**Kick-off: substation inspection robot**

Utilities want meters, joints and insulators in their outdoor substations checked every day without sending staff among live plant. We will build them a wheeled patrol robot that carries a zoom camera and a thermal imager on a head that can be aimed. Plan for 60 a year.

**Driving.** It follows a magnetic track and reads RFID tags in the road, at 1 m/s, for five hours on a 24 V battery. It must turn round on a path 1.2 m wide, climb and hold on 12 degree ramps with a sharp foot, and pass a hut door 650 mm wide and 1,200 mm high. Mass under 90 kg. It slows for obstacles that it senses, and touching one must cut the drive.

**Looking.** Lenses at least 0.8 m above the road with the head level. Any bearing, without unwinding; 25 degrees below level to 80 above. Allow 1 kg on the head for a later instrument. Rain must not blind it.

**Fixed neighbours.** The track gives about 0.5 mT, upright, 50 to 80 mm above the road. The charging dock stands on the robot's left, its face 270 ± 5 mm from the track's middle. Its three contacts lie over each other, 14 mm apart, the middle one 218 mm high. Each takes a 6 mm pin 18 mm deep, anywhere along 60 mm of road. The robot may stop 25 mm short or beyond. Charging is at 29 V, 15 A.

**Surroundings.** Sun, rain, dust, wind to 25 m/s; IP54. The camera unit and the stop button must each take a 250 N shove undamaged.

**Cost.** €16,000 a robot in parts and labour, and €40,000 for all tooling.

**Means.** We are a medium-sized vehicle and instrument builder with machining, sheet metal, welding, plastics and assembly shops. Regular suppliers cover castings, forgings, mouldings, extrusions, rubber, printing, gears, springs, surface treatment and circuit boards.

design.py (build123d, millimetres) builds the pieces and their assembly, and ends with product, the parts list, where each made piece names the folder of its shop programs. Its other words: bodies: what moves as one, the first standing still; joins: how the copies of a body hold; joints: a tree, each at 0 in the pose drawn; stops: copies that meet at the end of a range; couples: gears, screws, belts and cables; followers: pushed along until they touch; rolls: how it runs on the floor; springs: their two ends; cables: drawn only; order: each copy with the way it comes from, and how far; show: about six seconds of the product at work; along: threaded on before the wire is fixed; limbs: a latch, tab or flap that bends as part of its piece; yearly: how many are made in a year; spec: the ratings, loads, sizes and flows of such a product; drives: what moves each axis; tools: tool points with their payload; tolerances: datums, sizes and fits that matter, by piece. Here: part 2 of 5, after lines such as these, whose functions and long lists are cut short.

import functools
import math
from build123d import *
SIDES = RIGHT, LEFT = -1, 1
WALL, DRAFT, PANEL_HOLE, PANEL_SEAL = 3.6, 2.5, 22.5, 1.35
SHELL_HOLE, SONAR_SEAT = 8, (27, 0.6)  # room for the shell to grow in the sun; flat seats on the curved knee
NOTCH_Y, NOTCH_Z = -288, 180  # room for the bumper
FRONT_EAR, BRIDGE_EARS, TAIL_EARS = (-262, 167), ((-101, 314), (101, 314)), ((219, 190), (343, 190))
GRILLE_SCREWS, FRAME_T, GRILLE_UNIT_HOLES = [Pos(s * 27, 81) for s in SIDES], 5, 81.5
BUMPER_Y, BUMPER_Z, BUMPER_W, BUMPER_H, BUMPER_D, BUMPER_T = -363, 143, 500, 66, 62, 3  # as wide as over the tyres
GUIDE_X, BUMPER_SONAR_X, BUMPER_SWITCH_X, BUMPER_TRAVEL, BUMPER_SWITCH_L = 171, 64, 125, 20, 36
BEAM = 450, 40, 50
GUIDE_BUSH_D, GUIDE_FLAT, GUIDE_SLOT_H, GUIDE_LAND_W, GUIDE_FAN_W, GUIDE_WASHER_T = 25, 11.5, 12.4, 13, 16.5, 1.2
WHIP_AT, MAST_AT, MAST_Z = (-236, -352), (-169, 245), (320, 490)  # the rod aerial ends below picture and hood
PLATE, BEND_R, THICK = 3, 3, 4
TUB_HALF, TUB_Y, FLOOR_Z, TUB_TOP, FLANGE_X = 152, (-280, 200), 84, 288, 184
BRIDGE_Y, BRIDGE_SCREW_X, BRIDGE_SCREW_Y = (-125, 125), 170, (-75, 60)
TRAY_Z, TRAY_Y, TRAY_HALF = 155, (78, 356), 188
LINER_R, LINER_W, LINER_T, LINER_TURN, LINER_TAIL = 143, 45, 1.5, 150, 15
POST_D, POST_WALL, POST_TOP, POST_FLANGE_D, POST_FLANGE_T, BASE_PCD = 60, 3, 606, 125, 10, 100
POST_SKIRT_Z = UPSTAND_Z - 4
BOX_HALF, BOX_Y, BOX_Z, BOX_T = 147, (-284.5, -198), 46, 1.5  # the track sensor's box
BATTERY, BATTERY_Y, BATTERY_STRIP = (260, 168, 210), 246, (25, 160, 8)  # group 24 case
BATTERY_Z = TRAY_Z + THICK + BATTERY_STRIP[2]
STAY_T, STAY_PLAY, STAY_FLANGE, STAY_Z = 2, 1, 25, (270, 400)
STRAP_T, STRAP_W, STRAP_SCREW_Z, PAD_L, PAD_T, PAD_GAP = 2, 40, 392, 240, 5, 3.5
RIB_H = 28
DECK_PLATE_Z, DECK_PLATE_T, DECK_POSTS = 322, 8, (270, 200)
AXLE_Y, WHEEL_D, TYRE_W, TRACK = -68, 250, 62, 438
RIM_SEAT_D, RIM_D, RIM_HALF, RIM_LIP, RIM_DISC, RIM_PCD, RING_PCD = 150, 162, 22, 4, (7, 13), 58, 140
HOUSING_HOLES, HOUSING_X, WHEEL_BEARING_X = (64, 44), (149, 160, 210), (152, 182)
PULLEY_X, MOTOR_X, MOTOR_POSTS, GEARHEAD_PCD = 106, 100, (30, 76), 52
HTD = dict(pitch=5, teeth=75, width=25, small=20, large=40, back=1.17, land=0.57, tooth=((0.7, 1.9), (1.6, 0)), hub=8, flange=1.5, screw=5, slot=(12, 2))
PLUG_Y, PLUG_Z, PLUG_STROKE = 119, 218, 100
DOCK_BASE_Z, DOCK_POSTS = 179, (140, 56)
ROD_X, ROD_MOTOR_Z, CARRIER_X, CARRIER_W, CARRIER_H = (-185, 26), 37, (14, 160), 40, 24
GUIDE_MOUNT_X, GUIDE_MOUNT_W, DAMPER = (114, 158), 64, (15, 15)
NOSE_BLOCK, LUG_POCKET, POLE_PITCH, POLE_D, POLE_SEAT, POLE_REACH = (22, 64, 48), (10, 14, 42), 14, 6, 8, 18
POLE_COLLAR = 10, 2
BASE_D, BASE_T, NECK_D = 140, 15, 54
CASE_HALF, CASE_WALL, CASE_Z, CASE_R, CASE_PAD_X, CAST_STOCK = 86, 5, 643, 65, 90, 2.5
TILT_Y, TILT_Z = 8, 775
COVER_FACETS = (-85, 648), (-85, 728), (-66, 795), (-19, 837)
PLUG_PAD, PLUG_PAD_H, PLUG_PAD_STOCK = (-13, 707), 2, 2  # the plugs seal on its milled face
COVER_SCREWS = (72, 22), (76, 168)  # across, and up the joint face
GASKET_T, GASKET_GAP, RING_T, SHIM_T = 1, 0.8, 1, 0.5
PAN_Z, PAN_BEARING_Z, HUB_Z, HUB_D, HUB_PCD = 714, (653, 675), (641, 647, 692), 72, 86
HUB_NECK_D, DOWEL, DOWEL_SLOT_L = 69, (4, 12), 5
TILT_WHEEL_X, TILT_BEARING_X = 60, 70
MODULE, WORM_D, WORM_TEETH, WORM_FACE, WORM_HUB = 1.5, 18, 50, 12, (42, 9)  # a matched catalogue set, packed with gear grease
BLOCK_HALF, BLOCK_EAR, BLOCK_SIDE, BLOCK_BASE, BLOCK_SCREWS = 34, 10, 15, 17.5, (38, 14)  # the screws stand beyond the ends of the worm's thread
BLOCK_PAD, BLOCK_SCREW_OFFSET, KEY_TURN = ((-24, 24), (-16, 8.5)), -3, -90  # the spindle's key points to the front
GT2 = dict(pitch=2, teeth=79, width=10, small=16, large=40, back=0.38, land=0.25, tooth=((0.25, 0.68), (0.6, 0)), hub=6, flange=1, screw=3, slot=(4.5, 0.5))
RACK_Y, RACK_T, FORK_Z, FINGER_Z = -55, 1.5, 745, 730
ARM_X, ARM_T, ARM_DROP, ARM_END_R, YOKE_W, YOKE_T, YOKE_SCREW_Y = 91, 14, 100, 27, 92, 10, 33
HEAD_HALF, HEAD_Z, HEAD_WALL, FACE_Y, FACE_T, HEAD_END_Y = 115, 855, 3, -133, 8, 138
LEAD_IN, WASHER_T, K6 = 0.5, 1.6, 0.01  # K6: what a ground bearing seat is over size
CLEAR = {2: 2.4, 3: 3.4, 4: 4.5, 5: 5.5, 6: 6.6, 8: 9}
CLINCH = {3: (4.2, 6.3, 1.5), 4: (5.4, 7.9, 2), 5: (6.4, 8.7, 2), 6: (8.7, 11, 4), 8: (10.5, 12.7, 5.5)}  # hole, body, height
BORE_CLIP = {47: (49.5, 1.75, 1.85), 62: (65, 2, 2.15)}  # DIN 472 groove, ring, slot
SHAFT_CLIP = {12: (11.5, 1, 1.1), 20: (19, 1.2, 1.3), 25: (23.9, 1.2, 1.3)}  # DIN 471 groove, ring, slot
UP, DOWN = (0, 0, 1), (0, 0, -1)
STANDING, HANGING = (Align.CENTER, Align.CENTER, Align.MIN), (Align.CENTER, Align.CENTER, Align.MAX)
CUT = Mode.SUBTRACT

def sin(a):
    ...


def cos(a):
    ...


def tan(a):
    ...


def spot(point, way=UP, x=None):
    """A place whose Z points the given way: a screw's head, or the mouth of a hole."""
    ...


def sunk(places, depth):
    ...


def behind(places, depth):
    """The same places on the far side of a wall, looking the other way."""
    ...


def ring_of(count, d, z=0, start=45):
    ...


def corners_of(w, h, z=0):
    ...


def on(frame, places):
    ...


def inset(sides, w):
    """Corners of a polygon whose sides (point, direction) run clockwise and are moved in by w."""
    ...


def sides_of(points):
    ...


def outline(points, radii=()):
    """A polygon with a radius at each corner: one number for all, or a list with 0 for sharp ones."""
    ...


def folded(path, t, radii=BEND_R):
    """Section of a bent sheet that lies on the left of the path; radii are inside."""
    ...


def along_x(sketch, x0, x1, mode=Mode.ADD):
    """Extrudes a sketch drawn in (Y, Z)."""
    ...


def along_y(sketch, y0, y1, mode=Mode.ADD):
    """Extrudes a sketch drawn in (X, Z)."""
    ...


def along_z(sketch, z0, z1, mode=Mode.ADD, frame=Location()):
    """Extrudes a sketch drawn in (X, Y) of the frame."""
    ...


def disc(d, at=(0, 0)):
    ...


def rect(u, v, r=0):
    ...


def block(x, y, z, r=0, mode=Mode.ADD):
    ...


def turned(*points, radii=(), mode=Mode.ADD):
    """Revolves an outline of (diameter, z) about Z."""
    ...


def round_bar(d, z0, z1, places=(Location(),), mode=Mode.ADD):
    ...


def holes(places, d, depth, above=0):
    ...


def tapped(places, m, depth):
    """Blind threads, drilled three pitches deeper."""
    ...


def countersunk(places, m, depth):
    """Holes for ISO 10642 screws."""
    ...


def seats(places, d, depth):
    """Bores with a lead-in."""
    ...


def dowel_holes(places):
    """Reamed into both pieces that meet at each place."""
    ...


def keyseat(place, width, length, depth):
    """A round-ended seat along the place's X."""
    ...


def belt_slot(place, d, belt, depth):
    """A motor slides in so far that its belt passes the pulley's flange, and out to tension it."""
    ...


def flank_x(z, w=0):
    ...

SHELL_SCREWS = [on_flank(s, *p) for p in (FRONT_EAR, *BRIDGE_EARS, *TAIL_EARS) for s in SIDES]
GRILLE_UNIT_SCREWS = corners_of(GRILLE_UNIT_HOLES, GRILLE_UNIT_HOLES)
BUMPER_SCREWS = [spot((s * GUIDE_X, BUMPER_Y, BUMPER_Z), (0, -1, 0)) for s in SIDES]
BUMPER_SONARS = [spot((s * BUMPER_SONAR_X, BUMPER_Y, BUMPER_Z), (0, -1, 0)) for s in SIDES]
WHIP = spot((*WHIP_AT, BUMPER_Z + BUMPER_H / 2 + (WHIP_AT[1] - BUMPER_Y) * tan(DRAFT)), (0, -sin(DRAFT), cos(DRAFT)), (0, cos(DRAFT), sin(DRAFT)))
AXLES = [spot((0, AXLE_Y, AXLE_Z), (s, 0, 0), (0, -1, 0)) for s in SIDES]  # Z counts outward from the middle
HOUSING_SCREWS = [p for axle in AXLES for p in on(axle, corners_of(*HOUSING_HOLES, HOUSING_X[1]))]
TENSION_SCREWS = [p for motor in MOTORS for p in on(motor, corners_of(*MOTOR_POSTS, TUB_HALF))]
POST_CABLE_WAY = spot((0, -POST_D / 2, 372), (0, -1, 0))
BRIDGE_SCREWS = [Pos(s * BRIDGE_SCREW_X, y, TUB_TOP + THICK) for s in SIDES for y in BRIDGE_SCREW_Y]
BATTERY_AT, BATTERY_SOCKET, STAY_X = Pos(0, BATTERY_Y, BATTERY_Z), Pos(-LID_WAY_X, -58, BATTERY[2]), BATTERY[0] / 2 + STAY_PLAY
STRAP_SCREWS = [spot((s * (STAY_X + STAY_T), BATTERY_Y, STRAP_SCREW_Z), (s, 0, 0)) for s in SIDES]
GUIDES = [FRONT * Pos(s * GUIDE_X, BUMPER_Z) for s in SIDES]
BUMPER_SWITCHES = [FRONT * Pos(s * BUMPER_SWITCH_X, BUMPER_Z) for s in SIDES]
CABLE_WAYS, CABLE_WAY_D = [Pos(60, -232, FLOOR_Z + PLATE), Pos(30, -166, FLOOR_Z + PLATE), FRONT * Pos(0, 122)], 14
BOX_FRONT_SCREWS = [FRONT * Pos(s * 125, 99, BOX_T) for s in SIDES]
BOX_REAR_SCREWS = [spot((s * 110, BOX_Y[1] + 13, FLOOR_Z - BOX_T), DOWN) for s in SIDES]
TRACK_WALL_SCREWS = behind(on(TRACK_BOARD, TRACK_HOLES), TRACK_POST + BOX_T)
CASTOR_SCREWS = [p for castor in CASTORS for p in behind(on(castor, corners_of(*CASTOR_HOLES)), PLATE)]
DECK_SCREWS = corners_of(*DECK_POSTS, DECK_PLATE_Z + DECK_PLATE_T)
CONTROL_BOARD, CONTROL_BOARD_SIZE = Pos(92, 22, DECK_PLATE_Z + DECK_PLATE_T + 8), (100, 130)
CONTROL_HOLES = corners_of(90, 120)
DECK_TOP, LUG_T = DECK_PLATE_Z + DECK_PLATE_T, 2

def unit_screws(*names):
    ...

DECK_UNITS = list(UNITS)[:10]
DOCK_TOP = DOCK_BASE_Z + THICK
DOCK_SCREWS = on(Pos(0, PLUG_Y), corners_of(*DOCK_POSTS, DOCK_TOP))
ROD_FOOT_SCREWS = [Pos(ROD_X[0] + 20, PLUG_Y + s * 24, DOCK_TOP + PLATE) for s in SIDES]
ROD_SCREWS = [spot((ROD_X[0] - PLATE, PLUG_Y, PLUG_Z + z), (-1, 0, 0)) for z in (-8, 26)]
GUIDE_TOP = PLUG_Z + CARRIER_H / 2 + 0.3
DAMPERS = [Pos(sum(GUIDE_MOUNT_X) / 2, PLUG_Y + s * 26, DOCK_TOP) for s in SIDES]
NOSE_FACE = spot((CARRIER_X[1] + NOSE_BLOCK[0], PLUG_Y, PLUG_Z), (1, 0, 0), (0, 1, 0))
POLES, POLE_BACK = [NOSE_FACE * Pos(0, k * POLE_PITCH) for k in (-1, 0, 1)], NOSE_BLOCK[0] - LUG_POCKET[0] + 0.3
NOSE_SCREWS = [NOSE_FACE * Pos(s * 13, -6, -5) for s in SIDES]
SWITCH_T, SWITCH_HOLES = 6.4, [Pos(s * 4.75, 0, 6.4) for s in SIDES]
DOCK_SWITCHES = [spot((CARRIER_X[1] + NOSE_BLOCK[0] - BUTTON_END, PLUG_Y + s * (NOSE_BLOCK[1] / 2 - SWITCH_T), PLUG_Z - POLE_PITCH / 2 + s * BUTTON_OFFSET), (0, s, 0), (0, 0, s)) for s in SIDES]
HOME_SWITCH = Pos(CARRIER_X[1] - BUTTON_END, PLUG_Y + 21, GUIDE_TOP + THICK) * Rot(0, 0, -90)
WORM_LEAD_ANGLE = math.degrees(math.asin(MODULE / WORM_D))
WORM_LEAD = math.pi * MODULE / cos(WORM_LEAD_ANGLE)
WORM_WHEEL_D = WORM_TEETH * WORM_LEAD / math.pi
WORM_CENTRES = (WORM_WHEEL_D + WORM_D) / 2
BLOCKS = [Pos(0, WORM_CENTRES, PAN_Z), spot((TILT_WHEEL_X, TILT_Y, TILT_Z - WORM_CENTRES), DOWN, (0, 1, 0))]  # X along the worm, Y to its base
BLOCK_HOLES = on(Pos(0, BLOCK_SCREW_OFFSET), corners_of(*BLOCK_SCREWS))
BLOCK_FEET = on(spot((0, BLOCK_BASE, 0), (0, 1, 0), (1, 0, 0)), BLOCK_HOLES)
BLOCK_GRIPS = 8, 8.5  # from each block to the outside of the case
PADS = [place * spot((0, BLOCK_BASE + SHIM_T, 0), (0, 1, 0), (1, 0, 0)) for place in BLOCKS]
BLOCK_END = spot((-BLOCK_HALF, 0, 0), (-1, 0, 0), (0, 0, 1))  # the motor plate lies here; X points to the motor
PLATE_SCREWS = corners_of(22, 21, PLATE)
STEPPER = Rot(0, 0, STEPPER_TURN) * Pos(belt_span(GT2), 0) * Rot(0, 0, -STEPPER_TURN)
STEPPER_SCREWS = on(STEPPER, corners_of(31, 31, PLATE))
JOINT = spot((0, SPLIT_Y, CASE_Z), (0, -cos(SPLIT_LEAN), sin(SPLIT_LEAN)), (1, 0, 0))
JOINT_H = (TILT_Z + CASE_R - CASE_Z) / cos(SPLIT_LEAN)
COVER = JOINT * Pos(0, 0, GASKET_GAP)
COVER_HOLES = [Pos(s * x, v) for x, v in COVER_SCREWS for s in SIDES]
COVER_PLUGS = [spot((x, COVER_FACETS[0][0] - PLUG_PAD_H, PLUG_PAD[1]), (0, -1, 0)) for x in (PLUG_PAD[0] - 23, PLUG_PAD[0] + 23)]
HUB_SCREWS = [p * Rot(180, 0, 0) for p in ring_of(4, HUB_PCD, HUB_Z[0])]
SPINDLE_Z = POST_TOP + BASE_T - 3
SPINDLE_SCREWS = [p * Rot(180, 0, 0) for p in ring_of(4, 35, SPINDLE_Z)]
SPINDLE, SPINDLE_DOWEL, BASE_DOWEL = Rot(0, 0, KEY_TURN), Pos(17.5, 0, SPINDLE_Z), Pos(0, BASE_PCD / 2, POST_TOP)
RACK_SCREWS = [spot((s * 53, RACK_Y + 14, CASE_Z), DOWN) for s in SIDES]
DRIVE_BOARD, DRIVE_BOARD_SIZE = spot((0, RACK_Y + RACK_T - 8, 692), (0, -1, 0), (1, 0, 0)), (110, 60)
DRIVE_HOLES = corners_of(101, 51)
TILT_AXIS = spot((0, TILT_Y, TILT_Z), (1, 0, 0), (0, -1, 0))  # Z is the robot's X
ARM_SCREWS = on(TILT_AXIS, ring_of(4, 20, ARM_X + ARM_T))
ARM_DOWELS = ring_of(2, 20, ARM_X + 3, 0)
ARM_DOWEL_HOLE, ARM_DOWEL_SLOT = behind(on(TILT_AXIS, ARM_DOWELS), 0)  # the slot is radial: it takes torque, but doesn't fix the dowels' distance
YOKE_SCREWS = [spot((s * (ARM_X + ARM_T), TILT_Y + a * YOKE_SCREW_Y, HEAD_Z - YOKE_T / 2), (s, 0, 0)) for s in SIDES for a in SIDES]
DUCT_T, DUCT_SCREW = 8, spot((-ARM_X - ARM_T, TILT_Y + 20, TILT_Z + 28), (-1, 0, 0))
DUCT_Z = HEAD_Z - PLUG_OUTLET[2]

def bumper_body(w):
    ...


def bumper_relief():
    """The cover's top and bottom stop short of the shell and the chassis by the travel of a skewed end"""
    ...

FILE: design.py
def make_bumper():
    with BuildPart() as bumper:
        add(bumper_body(0))
        add(bumper_body(BUMPER_T), mode=CUT)
        split(bisect_by=Plane.XZ.offset(-BUMPER_Y - BUMPER_D))
        along_z(bumper_relief(), 0, NOTCH_Z, CUT)
        holes(BUMPER_SCREWS, SHELL_HOLE, 5)  # for the sleeves that take the screws' load
        holes(BUMPER_SONARS, PANEL_HOLE, 5)
        holes([WHIP], CLEAR[5], 4, 1)
    return bumper.part


def make_road_bezel():
    """Bonded into the hood of the road camera; holds its window and the camera."""
    with BuildPart() as bezel:
        turned((30, -8), (43, -8), (43.8, -7.5), (43.8, 0), (72, 0), (72, 27), (56, 27), (50.2, 24), (50.2, 21), (30, 21), radii=[0, 0, 0, 0, 1, 3])
    return bezel.part


def make_grille_frame():
    """Carries the loudspeaker on the right and the filter fan on the left"""
    with BuildPart() as frame:
        along_z(rect((-66, 66), (-66, 92), 10), -FRAME_T, 0)
        holes([Location()], 93, FRAME_T)
        holes(GRILLE_SCREWS + GRILLE_UNIT_SCREWS, 4, FRAME_T)
    return frame.part


# Chassis: laser-cut and bent steel, MIG welded


def make_tub():
    top = TUB_TOP - PLATE
    half = [(TUB_HALF, FLOOR_Z), (TUB_HALF, top), (FLANGE_X, top)]
    step = top - 11
    side = [(TUB_Y[0], 0), (TUB_Y[0], 200), (-190, step), (BRIDGE_Y[0], step), (BRIDGE_Y[0], 300), (TRAY_Y[0], 300), (TRAY_Y[0], TRAY_Z), (TUB_Y[1], TRAY_Z), (TUB_Y[1], 0)]
    with BuildPart() as tub:
        along_y(folded([(-x, z) for x, z in half[::-1]] + half, PLATE), *TUB_Y)
        along_x(outline(side, [0, 0, 10, 3]), -200, 200, Mode.INTERSECT)
        holes([axle * Pos(0, 0, TUB_HALF) for axle in AXLES], 52.3, PLATE)
        holes(HOUSING_SCREWS + BRIDGE_SCREWS, CLINCH[6][0], 12)
        for place in TENSION_SCREWS:
            belt_slot(place, CLEAR[6], HTD, PLATE)
        holes(DOCK_SCREWS, 12, DOCK_TOP - FLOOR_Z)  # drains, and the way to the charging unit's screws
        holes(BOX_REAR_SCREWS + unit_screws("Tag reader"), CLINCH[4][0], 6)
        holes(CABLE_WAYS[:2], CABLE_WAY_D, PLATE)
    return tub.part


def bush_flat(play=0):
    """What is cut off the top of a guide bush, to keep its slot level in the front plate."""
    return rect((-14, 14), (GUIDE_FLAT + play, GUIDE_FLAT + 14))


def make_front_plate():
    """Closes the tub, guides the bumper and carries the shell on two ears."""
    y, (ear_y, ear_z) = TUB_Y[0] - PLATE, FRONT_EAR
    reach = flank_x(ear_z, WALL)
    with BuildPart() as plate:
        along_y(outline([(-TUB_HALF, FLOOR_Z), (TUB_HALF, FLOOR_Z), (TUB_HALF, 112), (reach - 14, 112), (reach - 14, 200), (14 - reach, 200), (14 - reach, 112), (-TUB_HALF, 112)], [0, 0, 3, 5, 5, 5, 5, 3]), y, TUB_Y[0])
        for side in SIDES:
            ear = folded([(side * -30, y - ear_y), (0, y - ear_y), (0, 16)][::side], PLATE)
            along_z(ear, -16, 16, frame=Pos(side * reach, ear_y, ear_z) * Rot(0, -side * DRAFT, 0))
        holes(SHELL_SCREWS[:2], CLINCH[6][0], 8)
        for guide in GUIDES:
            along_z(disc(GUIDE_BUSH_D + 0.2) - bush_flat(0.1), -PLATE, 0, CUT, guide)
        holes(BUMPER_SWITCHES, 12.2, PLATE)
        holes(BOX_FRONT_SCREWS + unit_screws("Wheel driver"), CLINCH[4][0], 6)
        holes(CABLE_WAYS[2:], CABLE_WAY_D, PLATE)
    return plate.part


def make_rear_plate():
    with BuildPart() as plate:
        along_y(rect((-TUB_HALF, TUB_HALF), (FLOOR_Z, TRAY_Z), [3, 3]), TUB_Y[1], TUB_Y[1] + PLATE)
    return plate.part


def eared(z, top, ears, width):
    """A level plate's ears, which follow the shell's flanks."""
    half = [(flank_x(z, WALL), z), (flank_x(top, WALL), top)]
    for y, _ in ears:
        along_y(folded([(-x, h) for x, h in half[::-1]] + half, THICK, THICK), y - width / 2, y + width / 2)


def make_tail_tray():
    """Closes the tub's rear end from above, stands on the castors, and carries the charging unit and the battery."""
    half = [(TUB_HALF, TRAY_Y[0]), (TUB_HALF, TUB_Y[1] - 40), (TRAY_HALF, TUB_Y[1]), (TRAY_HALF, TRAY_Y[1])]
    with BuildPart() as tray:
        along_z(outline(half + [(-x, y) for x, y in half[::-1]]), TRAY_Z, TRAY_Z + THICK)
        eared(TRAY_Z, TAIL_EARS[0][1] + 12, TAIL_EARS, 26)
        holes(SHELL_SCREWS[6:], CLINCH[6][0], 9)
        holes(CASTOR_SCREWS, CLINCH[8][0], PLATE + THICK)
        holes([Pos(*MAST_AT, TRAY_Z + THICK)], CLEAR[8], THICK)
        holes(DOCK_SCREWS, CLEAR[6], 30)
    return tray.part


def make_arch_liner():
    """Welded on the tub's side, it keeps the tyre's spray out of the body. Z lies along the axle, and Y is up."""
    start = (180 - LINER_TURN) / 2
    with BuildPart() as liner:
        revolve(Rot(0, 0, start) * Plane.XZ.location * rect((LINER_R, LINER_R + LINER_T), (0, LINER_W)), Axis.Z, LINER_TURN)
        for turn, tail in ((start, (-LINER_TAIL, 0)), (180 - start, (0, LINER_TAIL))):
            along_z(rect((LINER_R, LINER_R + LINER_T), tail), 0, LINER_W, frame=Rot(0, 0, turn))
    return liner.part


def make_gusset():
    y = TUB_Y[1] + PLATE
    with BuildPart() as gusset:
        along_x(outline([(y, 95), (y + 12, 95), (y + 140, TRAY_Z - 10), (y + 140, TRAY_Z), (y + 8, TRAY_Z), (y, TRAY_Z - 8)]), -THICK / 2, THICK / 2)
    return gusset.part


def make_bridge():
    """Spans the tub over the wheel motors and carries the pedestal."""
    y0, y1 = BRIDGE_Y
    with BuildPart() as bridge:
        block((-FLANGE_X, FLANGE_X), (y0 + 11, y1 - 11), (TUB_TOP, TUB_TOP + THICK))
        along_x(folded([(y0, TUB_TOP + 24), (y0, TUB_TOP), (y1, TUB_TOP), (y1, TUB_TOP + 24)], THICK, THICK), -140, 140)
        eared(TUB_TOP, BRIDGE_EARS[0][1] + 12, BRIDGE_EARS, 26)
        holes(SHELL_SCREWS[2:6], CLINCH[6][0], 9)
        holes(BRIDGE_SCREWS, CLEAR[6], THICK)
        holes(DECK_SCREWS, CLEAR[6], 50)
        holes([Pos(0, 0, TUB_TOP + THICK)], 30, THICK)
    return bridge.part


def make_rib(reach, end):
    """Stands on the bridge along +Y and stiffens it round the pedestal."""
    r = POST_D / 2
    with BuildPart() as rib:
        along_x(outline([(r, 0), (reach - 5, 0), (reach, 5), (reach, end), (r + 40, RIB_H), (r, RIB_H)]), -THICK / 2, THICK / 2)
    return rib.part


def make_long_rib():
    return make_rib(FLANGE_X - 6, 8)


def make_short_rib():
    return make_rib(BRIDGE_Y[1] - THICK, 20)


def make_post():
    with BuildPart() as post:
        round_bar(POST_D, TUB_TOP + THICK, POST_TOP - POST_FLANGE_T)
        round_bar(POST_D - 2 * POST_WALL, TUB_TOP, POST_TOP, mode=CUT)
        holes([POST_CABLE_WAY], 22, 12)
    return post.part


def make_post_flange():
    """Its skirt reaches down through the collar seal."""
    z, inside = POST_TOP - POST_FLANGE_T, POST_FLANGE_D - 2 * POST_WALL
    with BuildPart() as flange:
        turned((50, z), (inside, z), (inside, POST_SKIRT_Z), (POST_FLANGE_D, POST_SKIRT_Z), (POST_FLANGE_D, POST_TOP - 0.5), (POST_FLANGE_D - 1, POST_TOP), (51, POST_TOP), (50, POST_TOP - 0.5))
        holes(ring_of(4, BASE_PCD, POST_TOP), 8, POST_FLANGE_T)
        dowel_holes([BASE_DOWEL])
    return flange.part


def make_sensor_box():
    """Aluminium, so that the field of the magnetic track passes."""
    (y0, y1), gap = BOX_Y, 2 * BOX_T + 1.5
    with BuildPart() as box:
        along_x(folded([(y0, 108), (y0, BOX_Z), (y1, BOX_Z), (y1, FLOOR_Z - BOX_T), (y1 + 22, FLOOR_Z - BOX_T)], BOX_T, BOX_T), gap - BOX_HALF, BOX_HALF - gap)
        along_y(folded([(-BOX_HALF, FLOOR_Z), (-BOX_HALF, BOX_Z), (BOX_HALF, BOX_Z), (BOX_HALF, FLOOR_Z)], BOX_T, BOX_T), y0 + gap, y1 - gap)
        block((-BOX_HALF, BOX_HALF), (y0, y0 + BOX_T), (BOX_Z + gap, 108))
        for side in SIDES:
            block((side * BOX_HALF, side * (BOX_HALF - BOX_T)), (y0 + BOX_T + 0.4, y1), (BOX_Z + gap, FLOOR_Z))
        holes(BOX_FRONT_SCREWS + BOX_REAR_SCREWS, CLEAR[4], BOX_T)
        holes(TRACK_WALL_SCREWS, CLEAR[3], BOX_T)
    return box.part


def make_box_seal():
    """A foam block shuts each end of the sensor box, inside its open corners."""
    (y0, y1), top = BOX_Y, FLOOR_Z + 1.5
    with BuildPart() as seal:
        along_x(rect((y0 + BOX_T, y1 - BOX_T), (BOX_Z + BOX_T, top), [BOX_T, BOX_T]), -4, 4)
    return seal.part


def make_battery_stay():
    """Welded on the tail tray round one end of the battery; its tongue takes the strap."""
    x, y = STAY_X + STAY_T, BATTERY[1] / 2 + STAY_PLAY + STAY_T
    with BuildPart() as stay:
        along_z(folded([(x - STAY_FLANGE, -y), (x, -y), (x, y), (x - STAY_FLANGE, y)], STAY_T, STAY_T), TRAY_Z + THICK, STAY_Z[0])
        along_x(rect((-STRAP_W / 2, STRAP_W / 2), STAY_Z, [0, 0, 6, 6]), STAY_X, x)
        holes(on(Pos(0, -BATTERY_Y), STRAP_SCREWS), CLEAR[5], STAY_T)
    return stay.part


def make_battery_strap():
    z = BATTERY_Z + BATTERY[2] + PAD_GAP
    with BuildPart() as strap:
        along_y(folded([(-STAY_X, STAY_Z[1]), (-STAY_X, z), (STAY_X, z), (STAY_X, STAY_Z[1])], STRAP_T, STRAP_T), BATTERY_Y - STRAP_W / 2, BATTERY_Y + STRAP_W / 2)
        holes(STRAP_SCREWS, CLINCH[5][0], STAY_T + STRAP_T)
    return strap.part


def make_deck_plate():
    """The phenolic equipment plate, slotted to pass the pedestal."""
    slot = POST_D / 2 + 5
    with BuildPart() as plate:
        along_z(outline([(-165, -234), (165, -234), (165, 114), (slot, 114), (slot, -slot), (-slot, -slot), (-slot, 114), (-165, 114)], [8, 8, 8, 8, 30, 30, 8, 8]), DECK_PLATE_Z, DECK_TOP)
        holes(DECK_SCREWS, CLEAR[6], DECK_PLATE_T)
        holes(unit_screws(*DECK_UNITS), 4, 12)
        holes(on(CONTROL_BOARD, CONTROL_HOLES), 3, 20)
    return plate.part


MAST_CABLE_WAY, MAST_SLOT, MAST_BORE = spot((12, 0, MAST_Z[0] - 69), (1, 0, 0), UP), (11, 30, 8), (15, 86)
N_THREAD, N_PITCH, N_FLANGE = 15.875, 1.058, 4  # type N coaxial connector, 5/8-24 UNEF


def make_mast_foot():
    """Carries the aerial's socket, in an M16 x 1 thread, through the shell; the socket's lead and its SMA plug leave by the slot."""
    z0, z1 = TRAY_Z + THICK, MAST_Z[0]
    with BuildPart() as foot:
        turned((0, z0), (23, z0), (24, z0 + 0.5), (24, z1 - 1), (22, z1), (0, z1))
        tapped([spot((0, 0, z0), DOWN)], 8, 18)
        holes([Pos(0, 0, z1)], 16, 13)
        holes([Pos(0, 0, z1)], *MAST_BORE)
        keyseat(MAST_CABLE_WAY, *MAST_SLOT)
    return foot.part


def make_bumper_beam():
    y0 = BUMPER_Y + BUMPER_T
    section = lambda w: rect((y0 + w, y0 + BEAM[1] - w), (BUMPER_Z - BEAM[2] / 2 + w, BUMPER_Z + BEAM[2] / 2 - w))
    with BuildPart() as beam:
        along_x(section(0) - section(PLATE), -BEAM[0] / 2, BEAM[0] / 2)
        holes(BUMPER_SCREWS, CLEAR[6], 10)
        holes(sunk(BUMPER_SCREWS, 30), 16.5, 20)
        holes(BUMPER_SONARS, 34, 50)
    return beam.part


GUIDE_BUSH_L, GUIDE_ROD_L = 25, TUB_Y[0] - PLATE - BUMPER_Y - BUMPER_T - 3
SPRING_L = TUB_Y[0] - PLATE - 4 - (BUMPER_Y + BUMPER_T + BEAM[1])


def guide_slot(width):
    with BuildSketch(mode=Mode.PRIVATE) as slot:
        SlotOverall(width, GUIDE_SLOT_H)
    return slot.sketch


def make_guide_bush():
    """Its slot holds the rod level over the whole length, and lets it swing sideways about the land in the flange."""
    d, (groove, _, slot) = GUIDE_BUSH_D, SHAFT_CLIP[GUIDE_BUSH_D]
    with BuildPart() as bush:
        turned((0, -GUIDE_BUSH_L), (d - 1, -GUIDE_BUSH_L), (d, 0.5 - GUIDE_BUSH_L), (d, -PLATE - slot), (groove, -PLATE - slot), (groove, -PLATE), (d, -PLATE), (d, 0), (32, 0), (32, 4), (0, 4))
        along_z(guide_slot(GUIDE_LAND_W), 0, 4, CUT)
        along_z(guide_slot(GUIDE_FAN_W), -GUIDE_BUSH_L, 0, CUT)
        along_z(bush_flat(), -GUIDE_BUSH_L, 0, CUT)
    return bush.part


def make_guide_rod():
    """Its shoulder ends the bumper's travel, and a circlip behind a washer holds it against the spring."""
    (groove, _, slot), z, stop = SHAFT_CLIP[12], -GUIDE_BUSH_L - GUIDE_WASHER_T, 4 + BUMPER_TRAVEL
    with BuildPart() as rod:
        turned((0, z - 4), (11, z - 4), (12, z - 3.5), (12, z - slot), (groove, z - slot), (groove, z), (12, z), (12, stop), (16, stop), (16, GUIDE_ROD_L - 0.5), (15, GUIDE_ROD_L), (0, GUIDE_ROD_L))
        tapped([Pos(0, 0, GUIDE_ROD_L)], 6, 14)
    return rod.part


def make_bumper_spring():
    with BuildPart() as spring:
        turned((18.5, 0), (21.5, 0), (21.5, SPRING_L), (18.5, SPRING_L))
    return spring.part



HUB_X = TRACK / 2 - 7, TRACK / 2 + 20
WHEEL_KEYS = (PULLEY_X + 15.5, 28), (HUB_X[0] + 13, 20)  # middle and length; DIN 6885 6 x 6


def key_place(d, z):
    """On a shaft's surface at +X, with its own X along the shaft."""
    return spot((d / 2, 0, z), (1, 0, 0), UP)


def keyway(d, width, depth):
    block((0, d / 2 + depth), (-width / 2, width / 2), (-999, 999), mode=CUT)


def make_wheel_housing():
    """Seats for two 6204 bearings, a DIN 472 circlip and a 25 x 47 lip seal."""
    (z0, z1, z2), (groove, _, slot), clip = HOUSING_X, BORE_CLIP[47], WHEEL_BEARING_X[1] + 14
    with BuildPart() as housing:
        bore = [(48, z2), (47, z2 - 1), (47, clip + slot), (groove, clip + slot), (groove, clip), (47, clip), (47, WHEEL_BEARING_X[0]), (41, WHEEL_BEARING_X[0])]
        turned((41, z0), (51, z0), (52, z0 + 0.5), (52, TUB_HALF), (96, TUB_HALF), (96, z1), (60, z1), (60, z2 - 1), (58, z2), *bore, radii=[0] * 6 + [2])
        holes(corners_of(*HOUSING_HOLES, z1), CLEAR[6], z1 - TUB_HALF)
    return housing.part


def make_sleeve(inside, outside, length):
    with BuildPart() as sleeve:
        turned((inside, 0), (outside - 0.6, 0), (outside, 0.3), (outside, length - 0.3), (outside - 0.6, length), (inside, length))
    return sleeve.part


def make_wheel_spacer():
    return make_sleeve(41, 46.8, WHEEL_BEARING_X[1] - WHEEL_BEARING_X[0] - 14)


def make_wheel_sleeve():
    """Between the inner rings, so that the shaft is pressed in without loading the balls."""
    return make_sleeve(20.2, 26, WHEEL_BEARING_X[1] - WHEEL_BEARING_X[0] - 14)


def make_wheel_shaft():
    (groove, _, slot), (z0, z1), end = SHAFT_CLIP[20], WHEEL_BEARING_X, HUB_X[1] - 1
    inner = [(0, PULLEY_X), (19, PULLEY_X), (19.96, PULLEY_X + 0.5), (19.96, z0 - slot), (groove, z0 - slot), (groove, z0), (20 + K6, z0), (20 + K6, z1 + 14)]
    outer = [(24, z1 + 14), (25, z1 + 15.5), (25, HUB_X[0]), (19.96, HUB_X[0]), (19.96, end - 0.5), (19, end), (0, end)]
    with BuildPart() as shaft:
        turned(*inner, *outer)
        for z, length in WHEEL_KEYS:
            keyseat(key_place(20, z), 6, length, 3.5)
        tapped([Pos(0, 0, end)], 6, 16)
    return shaft.part


def make_wheel_hub():
    (z0, z1), seat = HUB_X, TRACK / 2 + RIM_DISC[0]
    with BuildPart() as hub:
        turned((21, z0), (38, z0), (38, seat - 8), (76, seat - 8), (76, seat), (39.95, seat), (39.95, z1 - 0.5), (39, z1), (20, z1), (20, z0 + 0.5))
        keyway(20, 6, 2.8)
        holes(ring_of(4, RIM_PCD, seat), 6, 8)
    return hub.part


def make_hub_cap():
    with BuildPart() as cap:
        turned((0, 0), (38, 0), (38, 4), (34, 6), (0, 6))
        countersunk([Pos(0, 0, 6)], 6, 6)
    return cap.part


def rim_slots():
    with BuildSketch(mode=Mode.PRIVATE) as slots:
        for k in range(4):
            SlotArc(Edge.make_circle(50, start_angle=90 * k - 18, end_angle=90 * k + 18), 10)
    return slots.sketch


def make_rim():
    (z0, z1), lip = RIM_DISC, RIM_HALF + RIM_LIP
    with BuildPart() as rim:
        turned((41, z0), (128, z0), (128, -RIM_HALF), (RIM_SEAT_D - 2, -RIM_HALF), (RIM_SEAT_D, 1 - RIM_HALF), (RIM_SEAT_D, RIM_HALF), (RIM_D, RIM_HALF), (RIM_D, lip), (144, lip), (132, z1), (40, z1), (40, z0 + 0.5), radii=[0, 3, 0, 0, 0, 0, 0, 2, 3, 3])
        holes(ring_of(4, RIM_PCD, z1), CLEAR[6], z1 - z0)
        along_z(rim_slots(), z0, z1, CUT)
        tapped(behind(ring_of(6, RING_PCD, start=0), RIM_HALF), 4, 10)
    return rim.part


def make_rim_ring():
    """The inner flange, screwed on behind the tyre."""
    with BuildPart() as ring:
        turned((128, 0), (RIM_D, 0), (RIM_D, RIM_LIP), (128, RIM_LIP))
        holes(ring_of(6, RING_PCD, RIM_LIP, 0), CLEAR[4], RIM_LIP)
    return ring.part


def make_motor_plate():
    with BuildPart() as plate:
        along_z(rect((-32, 32), (-48, 48), 14), 0, THICK)
        holes([Pos(0, 0, THICK)], 40.2, THICK)
        holes(ring_of(4, GEARHEAD_PCD, THICK), CLEAR[5], THICK)
        holes(corners_of(*MOTOR_POSTS, THICK), CLEAR[6], THICK)
    return plate.part


# Charging unit


def make_dock_base():
    with BuildPart() as base:
        block((ROD_X[0] - 5, GUIDE_MOUNT_X[1]), (PLUG_Y - 36, PLUG_Y + 36), (DOCK_BASE_Z, DOCK_TOP), 5)
        holes(DOCK_SCREWS, CLEAR[6], THICK)
        holes(DAMPERS, CLEAR[4], THICK)
        holes(ROD_FOOT_SCREWS, 4, 8)
    return base.part


def make_rod_mount():
    x = ROD_X[0] - PLATE
    with BuildPart() as mount:
        along_y(folded([(x, PLUG_Z + 36), (x, DOCK_TOP), (x + 34, DOCK_TOP)], PLATE), PLUG_Y - 34, PLUG_Y + 34)
        holes(ROD_SCREWS, CLEAR[5], PLATE)
        for place in ROD_FOOT_SCREWS:  # slots that set the plug on its home switch
            keyseat(place, CLEAR[4], 8.5, PLATE)
    return mount.part


def make_lower_guide():
    """The front mount's lower half, with the rail that the carrier runs on."""
    floor, half = PLUG_Z - CARRIER_H / 2 - 0.2, CARRIER_W / 2 + 0.2
    with BuildPart() as guide:
        block(GUIDE_MOUNT_X, (PLUG_Y - GUIDE_MOUNT_W / 2, PLUG_Y + GUIDE_MOUNT_W / 2), (DOCK_TOP + DAMPER[1], GUIDE_TOP), 2)
        block((0, 200), (PLUG_Y - half, PLUG_Y + half), (floor, GUIDE_TOP), mode=CUT)
        block(GUIDE_MOUNT_X, (PLUG_Y - 5, PLUG_Y + 5), (floor, floor + 3.8))
        holes(DAMPERS, CLEAR[4], 0, 60)
    return guide.part


def make_upper_guide():
    with BuildPart() as guide:
        block(GUIDE_MOUNT_X, (PLUG_Y - GUIDE_MOUNT_W / 2 - 2, PLUG_Y + GUIDE_MOUNT_W / 2 + 2), (GUIDE_TOP, GUIDE_TOP + THICK), 2)
        holes(DAMPERS, CLEAR[4], 0, 60)
        holes(on(HOME_SWITCH, SWITCH_HOLES), 2, 12)
    return guide.part


ROD_PIN = spot((ROD_X[1], PLUG_Y + CARRIER_W / 2, PLUG_Z), (0, 1, 0))


def make_carrier():
    """The rear block: a slot for the push rod's flat key, a cable channel and the rail's groove."""
    (x0, x1), z0, z1 = CARRIER_X, PLUG_Z - CARRIER_H / 2, PLUG_Z + CARRIER_H / 2
    with BuildPart() as carrier:
        block(CARRIER_X, (PLUG_Y - CARRIER_W / 2, PLUG_Y + CARRIER_W / 2), (z0, z1))
        block((x0 - 9, ROD_X[1] + 14), (PLUG_Y - 4.1, PLUG_Y + 4.1), (z0, z1), 3.5, CUT)
        block((ROD_X[1] + 24, x1 + 9), (PLUG_Y - 14, PLUG_Y + 14), (PLUG_Z + 1, z1), 6, CUT)
        block((x0, ROD_X[1] + 34), (PLUG_Y + 7, PLUG_Y + 14), (PLUG_Z + 4.5, z1), mode=CUT)
        block(CARRIER_X, (PLUG_Y - 5.2, PLUG_Y + 5.2), (z0, z0 + 4), mode=CUT)
        holes([ROD_PIN], 6, CARRIER_W)
        tapped(sunk(NOSE_SCREWS, NOSE_BLOCK[0] - 5), 4, 14)
    return carrier.part

def make_plug_block():
    """The front block: three poles over each other, a pocket for their lugs, and a limit switch at each side."""
    (length, width, height), (depth, across, along) = NOSE_BLOCK, LUG_POCKET
    with BuildPart() as nose:
        along_z(rect((-width / 2, width / 2), (-height / 2, height / 2), 2), -length, 0, frame=NOSE_FACE)
        for side in SIDES:
            along_z(rect(sorted((side * (width / 2 - SWITCH_T), side * width)), (-height, 13), 3.5), -length, 0, CUT, NOSE_FACE)
        along_z(rect((-across / 2, across / 2), (-along / 2, along / 2), 4), -length, depth - length, CUT, NOSE_FACE)
        along_z(rect((-width, width), (4.5, 9.5)), -length, depth - length, CUT, NOSE_FACE)  # for the switches' leads
        holes(POLES, POLE_SEAT, length)
        holes(POLES, POLE_COLLAR[0] + 0.2, POLE_COLLAR[1])
        holes(NOSE_SCREWS, CLEAR[4], length)
        holes(NOSE_SCREWS, 7.5, 0, 6)
        holes([p for switch in DOCK_SWITCHES for p in sunk(on(switch, SWITCH_HOLES), SWITCH_T)], 1.7, 7.5)
    return nose.part


def make_pole():
    """Its domed pin enters a level sprung jaw of the dock, 60 long, so the robot may stop 25 short or beyond.

    The lead's lug is screwed to the copper itself, and the collar, sunk flush in the block, takes the jaw's push.
    """
    seat, (collar, t) = POLE_SEAT + 0.06, POLE_COLLAR
    with BuildPart() as pole:
        turned((0, -POLE_BACK), (seat - 1, -POLE_BACK), (seat, 0.5 - POLE_BACK), (seat, -t), (collar, -t), (collar, 0), (POLE_D, 0), (POLE_D, POLE_REACH), (0, POLE_REACH), radii=[0] * 7 + [2.5])
        tapped(behind([Location()], POLE_BACK), 4, 9)
    return pole.part



WHEEL_Z = -WORM_FACE / 2 - WORM_HUB[1]  # the end of a worm wheel's hub
HUB_RING_Z, SLEEVE_RING_X = HUB_Z[1] + 3, -87
SPINDLE_TOP, SPINDLE_STEP, SPINDLE_NUT_Z = PAN_Z + 17, PAN_Z - 30, PAN_BEARING_Z[1] + 14
WORM_KEY_Z, WORM_KEY_L = -WORM_HUB[1] / 2, 18
WORM_KEY_W, WORM_KEY_H, WORM_KEYSEAT, WORM_KEYWAY = 8, 7, 4, 3.3  # DIN 6885 for a 25 mm shaft: the key, and its depth in shaft and hub


def make_pan_base():
    z0, z1 = POST_TOP, POST_TOP + BASE_T
    with BuildPart() as base:
        turned((18, z0 - 4), (49, z0 - 4), (49.9, z0 - 3.5), (49.9, z0), (BASE_D, z0), (BASE_D, z1), (NECK_D + 1, z1), (NECK_D, z1 - 0.5), (NECK_D, SPINDLE_Z), (18, SPINDLE_Z), radii=[0, 0, 0, 0, 2, 5])
        holes(ring_of(4, BASE_PCD, z1), CLEAR[8], BASE_T)
        holes(SPINDLE_SCREWS, CLEAR[5], 0, 20)
        dowel_holes([BASE_DOWEL, SPINDLE * SPINDLE_DOWEL])
    return base.part


def make_spindle():
    """Stands still; seats for a 45 mm lip seal, two 6007 bearings, the KMK7 nut that clamps them, and the worm wheel."""
    nut, seat = SPINDLE_NUT_Z, PAN_Z + WHEEL_Z
    foot = [(16, SPINDLE_Z), (NECK_D - 1, SPINDLE_Z), (NECK_D - 0.05, SPINDLE_Z + 0.5), (NECK_D - 0.05, HUB_Z[0] - 1.5), (45, HUB_Z[0] - 1.5), (45, PAN_BEARING_Z[0] - 1.5), (44, PAN_BEARING_Z[0])]
    middle = [(35 + K6, PAN_BEARING_Z[0]), (35 + K6, nut - 3), (32.6, nut - 3), (32.6, nut - 0.35), (35, nut - 0.35), (35, seat - 1.2), (32.6, seat)]
    top = [(24.99, seat), (24.99, SPINDLE_TOP - 3), (22, SPINDLE_TOP)]
    with BuildPart() as spindle:
        turned(*foot, *middle, *top, (12.6, SPINDLE_TOP), (12.6, SPINDLE_STEP + 1.7 * tan(20)), (16, SPINDLE_STEP))
        keyseat(key_place(25, PAN_Z + WORM_KEY_Z), WORM_KEY_W, WORM_KEY_L, WORM_KEYSEAT)
        tapped(SPINDLE_SCREWS, 5, 11)
        dowel_holes([SPINDLE_DOWEL])
    return spindle.part


def ring_groove(d, z):
    """Squeezes a 1.5 mm O-ring by a fifth."""
    return [(d, z - 1), (d - 2.25, z - 1), (d - 2.25, z + 1), (d, z + 1)]


def make_pan_hub():
    (z0, z1, z2), (groove, _, slot), clip = HUB_Z, BORE_CLIP[62], PAN_BEARING_Z[0]
    with BuildPart() as hub:
        bore = [(55, z2), (55, z2 - 3), (62, z2 - 3), (62, clip), (groove, clip), (groove, clip - slot), (62, clip - slot), (62, z0 + 1)]
        neck = [(HUB_D - 0.05, z1 + 7), (HUB_NECK_D, z1 + 9), (HUB_NECK_D, z2 - 1), (HUB_NECK_D - 2, z2)]
        turned((63, z0), (97, z0), (97, z1), (HUB_D - 0.05, z1), *ring_groove(HUB_D - 0.05, HUB_RING_Z), *neck, *bore)
        holes(HUB_SCREWS, CLEAR[5], z1 - z0)
    return hub.part


def make_pan_spacer():
    return make_sleeve(55, 61.8, PAN_BEARING_Z[1] - PAN_BEARING_Z[0] - 14)


def make_thrust_ring():
    """Between the inner rings, so that the spindle is pressed in without loading the balls; faced to suit, it sets their preload."""
    return make_sleeve(35.2, 43, PAN_BEARING_Z[1] - PAN_BEARING_Z[0] - 14)


def make_seal_sleeve():
    """Faced to suit, it sets the tilt shaft's end play."""
    return make_sleeve(25.05, 30, ARM_X - TILT_BEARING_X - 12)


BACKLASH = 0.05
WORM_SET_SCREW = spot((WORM_HUB[0] / 2, 0, WHEEL_Z + WORM_HUB[1] / 2), (1, 0, 0))
INDEX_MAGNET, SECTOR = Rot(0, 0, -160) * Pos(28, 0, PAN_Z + WORM_FACE / 2), (50, 90)


def tooth_outline():
    """Involute teeth, with the middle of a tooth on +X."""
    r = WORM_WHEEL_D / 2
    base, radii = r * cos(20), (r - 1.25 * MODULE, r - 0.1 * MODULE, r + 1.5 * MODULE)
    involute = lambda q: math.sqrt(q * q / base**2 - 1) - math.acos(base / q)
    half = [math.degrees((WORM_LEAD / 4 - BACKLASH / 2) / r + involute(r) - involute(q)) for q in radii]
    at = lambda q, a: (q * cos(a), q * sin(a))
    with BuildSketch() as teeth:
        with BuildLine():
            for k in range(WORM_TEETH):
                mid, step = 360 * k / WORM_TEETH, 360 / WORM_TEETH
                rising, falling = ([at(q, mid + s * a) for q, a in zip(radii, half)] for s in SIDES)
                ThreePointArc(*rising)
                Line(rising[2], falling[2])
                ThreePointArc(*falling[::-1])
                Line(falling[0], at(radii[0], mid + step - half[0]))
        make_face()
    return teeth.sketch


def make_worm_wheel():
    """Throated and hobbed to its worm, so that they touch along a line."""
    twist, teeth = math.degrees(WORM_FACE * tan(WORM_LEAD_ANGLE) / WORM_WHEEL_D), tooth_outline()
    with BuildPart() as wheel:
        loft([Pos(0, 0, s * WORM_FACE / 2) * Rot(0, 0, s * twist) * teeth for s in SIDES], ruled=True)
        Torus(WORM_CENTRES, WORM_D / 2 - MODULE, rotation=(0, 0, 180 / WORM_TEETH), mode=CUT)
        round_bar(WORM_HUB[0], WHEEL_Z, 0)
        turned((0, WHEEL_Z), (26, WHEEL_Z), (25.02, WHEEL_Z + 0.5), (25.02, WORM_FACE / 2), (0, WORM_FACE / 2), mode=CUT)
        keyway(25, WORM_KEY_W, WORM_KEYWAY)
        holes([WORM_SET_SCREW], 5, 8)
    return wheel.part


def make_sector_magnet():
    """Lies over the tilt sensor whenever the head looks below level."""
    r = WORM_HUB[0] / 2
    with BuildPart() as magnet:
        revolve(Rot(0, 0, SECTOR[0]) * Plane.XZ.location * rect((r, r + 1.5), (WHEEL_Z, WHEEL_Z + 5)), Axis.Z, SECTOR[1] - SECTOR[0])
    return magnet.part


WORM_THREAD, WORM_ENDS = 15, (-BLOCK_HALF - PLATE - 21, -BLOCK_HALF + 7.2, BLOCK_HALF - BLOCK_EAR, BLOCK_HALF - 3)
WORM_BOSS_D, WORM_PIN = 14, spot((7, 0, 19), (1, 0, 0))
WORM_JOURNAL, WORM_SEAT, WORM_FLAT = 7.98, 22.02, (3.5, -BLOCK_HALF - PLATE)  # the 608 bearings are bonded with the end play taken up


def make_worm():
    """Single start, right hand, with a gap's middle on +X at Z = 0."""
    tip, root, end = WORM_D / 2 + MODULE, WORM_D / 2 - 1.25 * MODULE, WORM_ENDS[2]
    gap = [(r, s * (WORM_LEAD / 4 + (r - WORM_D / 2) * tan(20))) for r, s in ((root, -1), (tip + 0.3, -1), (tip + 0.3, 1), (root, 1))]
    turn = Solid.sweep((Plane.XZ * outline(gap)).face(), Wire(Edge.make_helix(WORM_LEAD, WORM_LEAD, WORM_D / 2)), is_frenet=True)
    with BuildPart() as worm:
        turned((8, -WORM_THREAD), (2 * tip, -WORM_THREAD), (2 * tip, WORM_THREAD), (WORM_BOSS_D, WORM_THREAD), (WORM_BOSS_D, end - 1), (WORM_BOSS_D - 2, end), (8, end))
        for k in range(-4, 4):
            add(Pos(0, 0, k * WORM_LEAD) * turn, mode=CUT)
        holes([WORM_PIN], 3, WORM_BOSS_D)
    return worm.part


def make_worm_shaft():
    """The worm is pinned on against its collar; seats for 608 bearings."""
    z0, z1, _, z3 = WORM_ENDS
    with BuildPart() as shaft:
        turned((0, z0), (7, z0), (WORM_JOURNAL, z0 + 0.5), (WORM_JOURNAL, z1), (11.5, z1), (11.5, -WORM_THREAD), (WORM_JOURNAL, -WORM_THREAD), (WORM_JOURNAL, z3 - 0.5), (7, z3), (0, z3))
        block((WORM_FLAT[0], 5), (-5, 5), (z0, WORM_FLAT[1]), mode=CUT)  # for the pulley's set screw
        holes([WORM_PIN], 3, WORM_BOSS_D)
    return shaft.part


def make_worm_block():
    """X runs along the worm. Both bearings go in from the motor's end."""
    gap = BLOCK_HALF - BLOCK_EAR
    with BuildPart() as bracket:
        block((-BLOCK_HALF, BLOCK_HALF), (1 - BLOCK_SIDE, BLOCK_BASE), (1 - BLOCK_SIDE, BLOCK_SIDE))
        block((-gap, gap), (-BLOCK_SIDE, BLOCK_BASE - 6), (-BLOCK_SIDE, BLOCK_SIDE), mode=CUT)
        seats([BLOCK_END], WORM_SEAT, BLOCK_HALF + WORM_ENDS[3])
        holes([BLOCK_END], 18, 2 * BLOCK_HALF)
        holes(on(BLOCK_END, sunk(PLATE_SCREWS, PLATE)), 3, BLOCK_EAR)
        holes(BLOCK_FEET, 4, 6)
    return bracket.part


def make_worm_shim():
    """Its thickness is chosen to set the pan axis's backlash; the tilt axis's is set in the screw holes."""
    with BuildPart() as shim:
        along_z(rect(BLOCK_PAD[0], (-BLOCK_SIDE, BLOCK_PAD[1][1]), 4), -SHIM_T, 0)
        holes(BLOCK_HOLES, CLEAR[4], SHIM_T)
    return shim.part


def make_stepper_plate():
    """Carries the NEMA 17 motor, in slots that tension its belt."""
    x, y, _ = STEPPER.position
    with BuildPart() as plate:
        along_z(outline([(-BLOCK_SIDE, -BLOCK_SIDE), (17, -BLOCK_SIDE), (x - 25, y - 21), (x + 21, y - 21), (x + 21, 17.2), (-BLOCK_SIDE, 17.2)], 2), 0, PLATE)
        holes([Pos(0, 0, PLATE)], 18, PLATE)
        holes(PLATE_SCREWS, CLEAR[3], PLATE)
        for place, d in ((STEPPER * Pos(0, 0, PLATE), 22.5), *[(screw, CLEAR[3]) for screw in STEPPER_SCREWS]):
            belt_slot(place, d, GT2, PLATE)
    return plate.part


@functools.cache
def case_body(stock=0):
    """The case's outside, drafted from X = 0; stock: what is milled off its floor and its joint face."""
    lean = CASE_HALF * tan(1)
    sides = [((-120, 0), 90), ((0, TILT_Z + CASE_R), 0), ((TILT_Y + CASE_R, 0), -90), ((0, CASE_Z - CAST_STOCK - lean), 180)]
    with BuildPart() as body:
        sections = [(x, lean * bool(x)) for x in (-CASE_HALF, 0, CASE_HALF)]
        loft([Plane.YZ.offset(x) * outline(inset(sides, w), [0, CASE_R - w, 8]) for x, w in sections], ruled=True)
        fillet([e for e in body.edges() if abs(e.center().X) > CASE_HALF - 1 and e.center().Y > -119], 6)
        split(bisect_by=Plane(JOINT).offset(stock), keep=Keep.BOTTOM)
        split(bisect_by=Plane.XY.offset(CASE_Z - 2 * stock))
        for side in SIDES:  # pads round the tilt bearings
            with Locations(spot((side * (CASE_HALF - 1), TILT_Y, TILT_Z), (side, 0, 0))):
                Cone(32, 30, CASE_PAD_X - CASE_HALF + 1 + stock, align=STANDING)
    return body.part


def cover_lugs():
    """Where the cover's screws go in, seen on the joint face."""
    lugs = [rect(sorted((s * (x - 6), s * 99)), (v - 7 if v > 50 else -9, v + 7), 5) for x, v in COVER_SCREWS for s in SIDES]
    return lugs[0] + lugs[1:]


@functools.cache
def case_room(stock=0):
    """The case's inside, which the sand core forms; stock is left on the worm blocks' pads."""
    half, floor, back = CASE_HALF - CASE_WALL, CASE_Z + 6, TILT_Y + CASE_R - 6
    with BuildPart() as room:
        along_x(rect((-130, back), (floor, TILT_Z + CASE_R - 6), [0, 4, CASE_R - 6, 0]), -half, half)
        fillet([e for e in room.edges() if abs(e.center().X) > half - 1 and e.center().Y > -129], 3)
        round_bar(104, CASE_Z, HUB_Z[1] + 8, mode=CUT)
        for side in SIDES:
            round_bar(60, side * (TILT_BEARING_X - 2), side * 99, [TILT_AXIS], CUT)
        along_z(cover_lugs(), -15, 5, CUT, JOINT)
        for pad in PADS:
            along_z(rect(*BLOCK_PAD, 4), -stock, 12, CUT, pad)
    return room.part


TILT_SEAT = 46.98  # N7


def make_pan_case():
    with BuildPart() as case:
        add(case_body())
        add(case_room(), mode=CUT)
        holes([spot((0, 0, CASE_Z), DOWN)], 98, HUB_Z[1] - CASE_Z)
        seats([spot((0, 0, HUB_Z[1]), DOWN)], HUB_D, 10)
        holes(HUB_SCREWS, 5, 15)
        holes(RACK_SCREWS, CLEAR[4], 7)
        for side in SIDES:  # seats for a 6005 bearing and a 30 x 47 lip seal
            pad = spot((side * CASE_PAD_X, TILT_Y, TILT_Z), (side, 0, 0))
            seats([pad], TILT_SEAT, CASE_PAD_X - TILT_BEARING_X)
            holes([pad], 41, 24)
        for place in BLOCKS:
            holes(on(place, BLOCK_FEET), CLEAR[4], 0, 12)
        holes(on(BLOCKS[0], sunk(BLOCK_FEET, -BLOCK_GRIPS[0])), 10, 0, 5)
        tapped(on(JOINT, COVER_HOLES), 4, 11)
    return case.part


def joint_outline(w):
    return rect((w - CASE_HALF, CASE_HALF - w), (w, JOINT_H - 1 - w), max(7 - w, 3))


def make_cover_gasket():
    with BuildPart() as gasket:
        along_z(joint_outline(0.5) - (joint_outline(5.5) - cover_lugs()), 0, GASKET_T)
        holes(COVER_HOLES, CLEAR[4], 0, 1)
    return gasket.part


@functools.cache
def cover_body(w, z0):
    """The cover from z0 up, in the joint face's frame: three facets, bevelled at each side."""
    local = [tuple((COVER.inverse() * Pos(0, *p)).position)[1:] for p in COVER_FACETS]
    sides = [((-30, 0), 90), *sides_of(local), ((JOINT_H + 30, 0), -90), ((0, -70), 180)]
    with BuildPart() as body:
        sections = ((-CASE_HALF - 3, 12), (14 - CASE_HALF, 0), (CASE_HALF - 14, 0), (CASE_HALF + 3, 12))
        loft([Plane.YZ.offset(x * (1 - w / 240)) * outline(inset(sides, w + bevel), [0, 50 - w - bevel, 35 - w - bevel]) for x, bevel in sections], ruled=True)
        walls = [Pos(0, 0, z) * joint_outline(w + z * tan(3)) for z in (z0, 50)]
        loft(walls, ruled=True, mode=Mode.INTERSECT)
        if not w:
            loft([Pos(0, 0, z) * joint_outline(z * tan(3)) for z in (z0, 4)], ruled=True)
    return body.part


def cover_room(stock=0):
    """The cover's inside, which the sand core forms."""
    with BuildPart() as room:
        add(cover_body(CASE_WALL, -stock - 1))
        facets = room.faces().filter_by(lambda f: f.normal_at().Z > 0.3)
        fillet([e for e in room.edges() if sum(e in f.edges() for f in facets) == 1 and e.center().Z > 3], 2.5)
        lugs = [[Pos(s * x, v, z) * rect(sorted((-s * (7 + z * tan(3)), s * 20)), (-8 - z * tan(3) - 20 * (v < 50), 8 + z * tan(3)), 5) for z in (-stock - 2, 50)] for x, v in COVER_SCREWS for s in SIDES]
        for lug in lugs:
            loft(lug, ruled=True, mode=CUT)
    return room.part


def cover_casting(stock=0, pad_stock=0):
    with BuildPart() as cover:
        add(cover_body(0, -stock))
        pad = COVER.inverse() * spot((PLUG_PAD[0], COVER_FACETS[0][0] + 1, PLUG_PAD[1]), (0, -1, 0), (1, 0, 0))
        loft([pad * Pos(0, 0, z) * rect((z - 44, 44 - z), (z - 18, 18 - z), 7 - z) for z in (0, 1 + PLUG_PAD_H + pad_stock)], ruled=True)
    return cover.part


def make_pan_cover():
    with BuildPart() as cover:
        add(cover_casting())
        add(cover_room(), mode=CUT)
        holes(COVER_HOLES, CLEAR[4], 1, 20)
        holes(sunk(COVER_HOLES, -9.5), 8, 0, 30)
        holes(on(COVER.inverse(), COVER_PLUGS), 12, 9)
    return cover.part


def make_board_rack():
    """Carries the drive board and both index sensors, and turns the slip ring's rotor."""
    y, floor = RACK_Y, CASE_Z + 6
    with BuildPart() as rack:
        block((-63, 63), (y, y + RACK_T), (floor + 9, FINGER_Z - 6))
        for side in SIDES:
            along_x(folded([(y, floor + 12), (y, floor), (y + 22, floor)], RACK_T, RACK_T), *sorted((side * 43, side * 63)))
        along_x(folded([(y + RACK_T, FINGER_Z - 9), (y + RACK_T, FORK_Z), (15, FORK_Z)], RACK_T, RACK_T), -13, 51)
        along_x(folded([(y + RACK_T, FINGER_Z - 9), (y + RACK_T, FINGER_Z), (-3, FINGER_Z)], RACK_T, RACK_T), -33, -19)
        along_z(disc(8) + rect((-3.7, 3.7), (0, 20)), FORK_Z, FORK_Z + RACK_T, CUT)
        holes(RACK_SCREWS, CLINCH[4][0], 9)
        holes(on(DRIVE_BOARD, DRIVE_HOLES), CLINCH[3][0], 9)
    return rack.part


CLIP_X, SHAFT_BORE_END, SHAFT_D = ARM_X + 6, -12, 24.98
ARM_THREAD = 7  # the holes for the arm's screws end in the collar, short of the bearing seat
SHAFT_CABLE_WAY = spot((12.5, 0, -26), (1, 0, 0))


def make_tilt_shaft():
    """Z is the robot's X. Hollow at the right end for the head's cables; seats for 6005 bearings."""
    (groove, _, slot), collar, end = SHAFT_CLIP[25], TILT_BEARING_X + 12, -CLIP_X - 3.5
    right = [(16, end), (24, end), (SHAFT_D, end + 0.5), (SHAFT_D, -CLIP_X - slot), (groove, -CLIP_X - slot), (groove, -CLIP_X), (SHAFT_D, -CLIP_X), *ring_groove(SHAFT_D, SLEEVE_RING_X)]
    seat = [(SHAFT_D, TILT_BEARING_X), (25 + K6, TILT_BEARING_X), (25 + K6, collar)]
    with BuildPart() as shaft:
        turned(*right, (SHAFT_D, -collar), *[(d, -z) for d, z in seat[::-1]], *seat, (29, collar), (30, collar + 1), (30, ARM_X + 2.5), (29, ARM_X + 3), (0, ARM_X + 3), (0, SHAFT_BORE_END), (14, SHAFT_BORE_END), (14, end + 1))
        keyseat(key_place(25, TILT_WHEEL_X + WORM_KEY_Z), WORM_KEY_W, WORM_KEY_L, WORM_KEYSEAT)
        holes([SHAFT_CABLE_WAY], 12, 12.5)
        tapped(ring_of(4, 20, ARM_X + 3), 5, ARM_THREAD)
        dowel_holes(ARM_DOWELS)
    return shaft.part


def arm_outline(w, foot):
    half = [(YOKE_W / 2 - w, HEAD_Z), (YOKE_W / 2 - w, HEAD_Z - 14), (ARM_END_R + 3 - w, TILT_Z - 33), (ARM_END_R - w, foot)]
    return [(TILT_Y + y, z) for y, z in half] + [(TILT_Y - y, z) for y, z in half[::-1]]


def arm_side(higher=0):
    points = arm_outline(0, TILT_Z - ARM_DROP - ARM_END_R)
    return outline([(y, z + higher * (z == HEAD_Z)) for y, z in points], [0, 20, 100, ARM_END_R - 1, ARM_END_R - 1, 100, 20])


def make_arm(side):
    inner, outer = side * ARM_X, side * (ARM_X + ARM_T)
    with BuildPart() as arm:
        along_x(arm_side(), *sorted((inner, outer)))
        chamfer([e for e in arm.edges() if abs(e.center().X - outer) < 0.1 and e.center().Z < HEAD_Z - 1], 1.5)
        holes(YOKE_SCREWS, CLEAR[5], ARM_T)
        if side == LEFT:  # centred on the shaft's collar, and screwed and dowelled to its end
            round_bar(30.05, inner, inner + 3, [TILT_AXIS], CUT)
            holes(ARM_SCREWS, CLEAR[5], ARM_T)
            holes([ARM_DOWEL_HOLE], DOWEL[0], DOWEL[1] / 2 + 1)
            keyseat(ARM_DOWEL_SLOT, DOWEL[0], DOWEL_SLOT_L, DOWEL[1] / 2 + 1)
        else:  # the cables rise in a channel under a cover, and leave it to the rear
            round_bar(25.05, outer, inner, [TILT_AXIS], CUT)
            channel = [(-8, TILT_Z), (-8, DUCT_Z + 6), (60, DUCT_Z + 6), (60, DUCT_Z - 6), (8, DUCT_Z - 6), (8, TILT_Z)]
            along_x(disc(40, (TILT_Y, TILT_Z)) + outline([(TILT_Y + y, z) for y, z in channel], [0, 16, 0, 0, 10]), outer, -CLIP_X, CUT)
            holes([DUCT_SCREW], 4, ARM_T)
    return arm.part
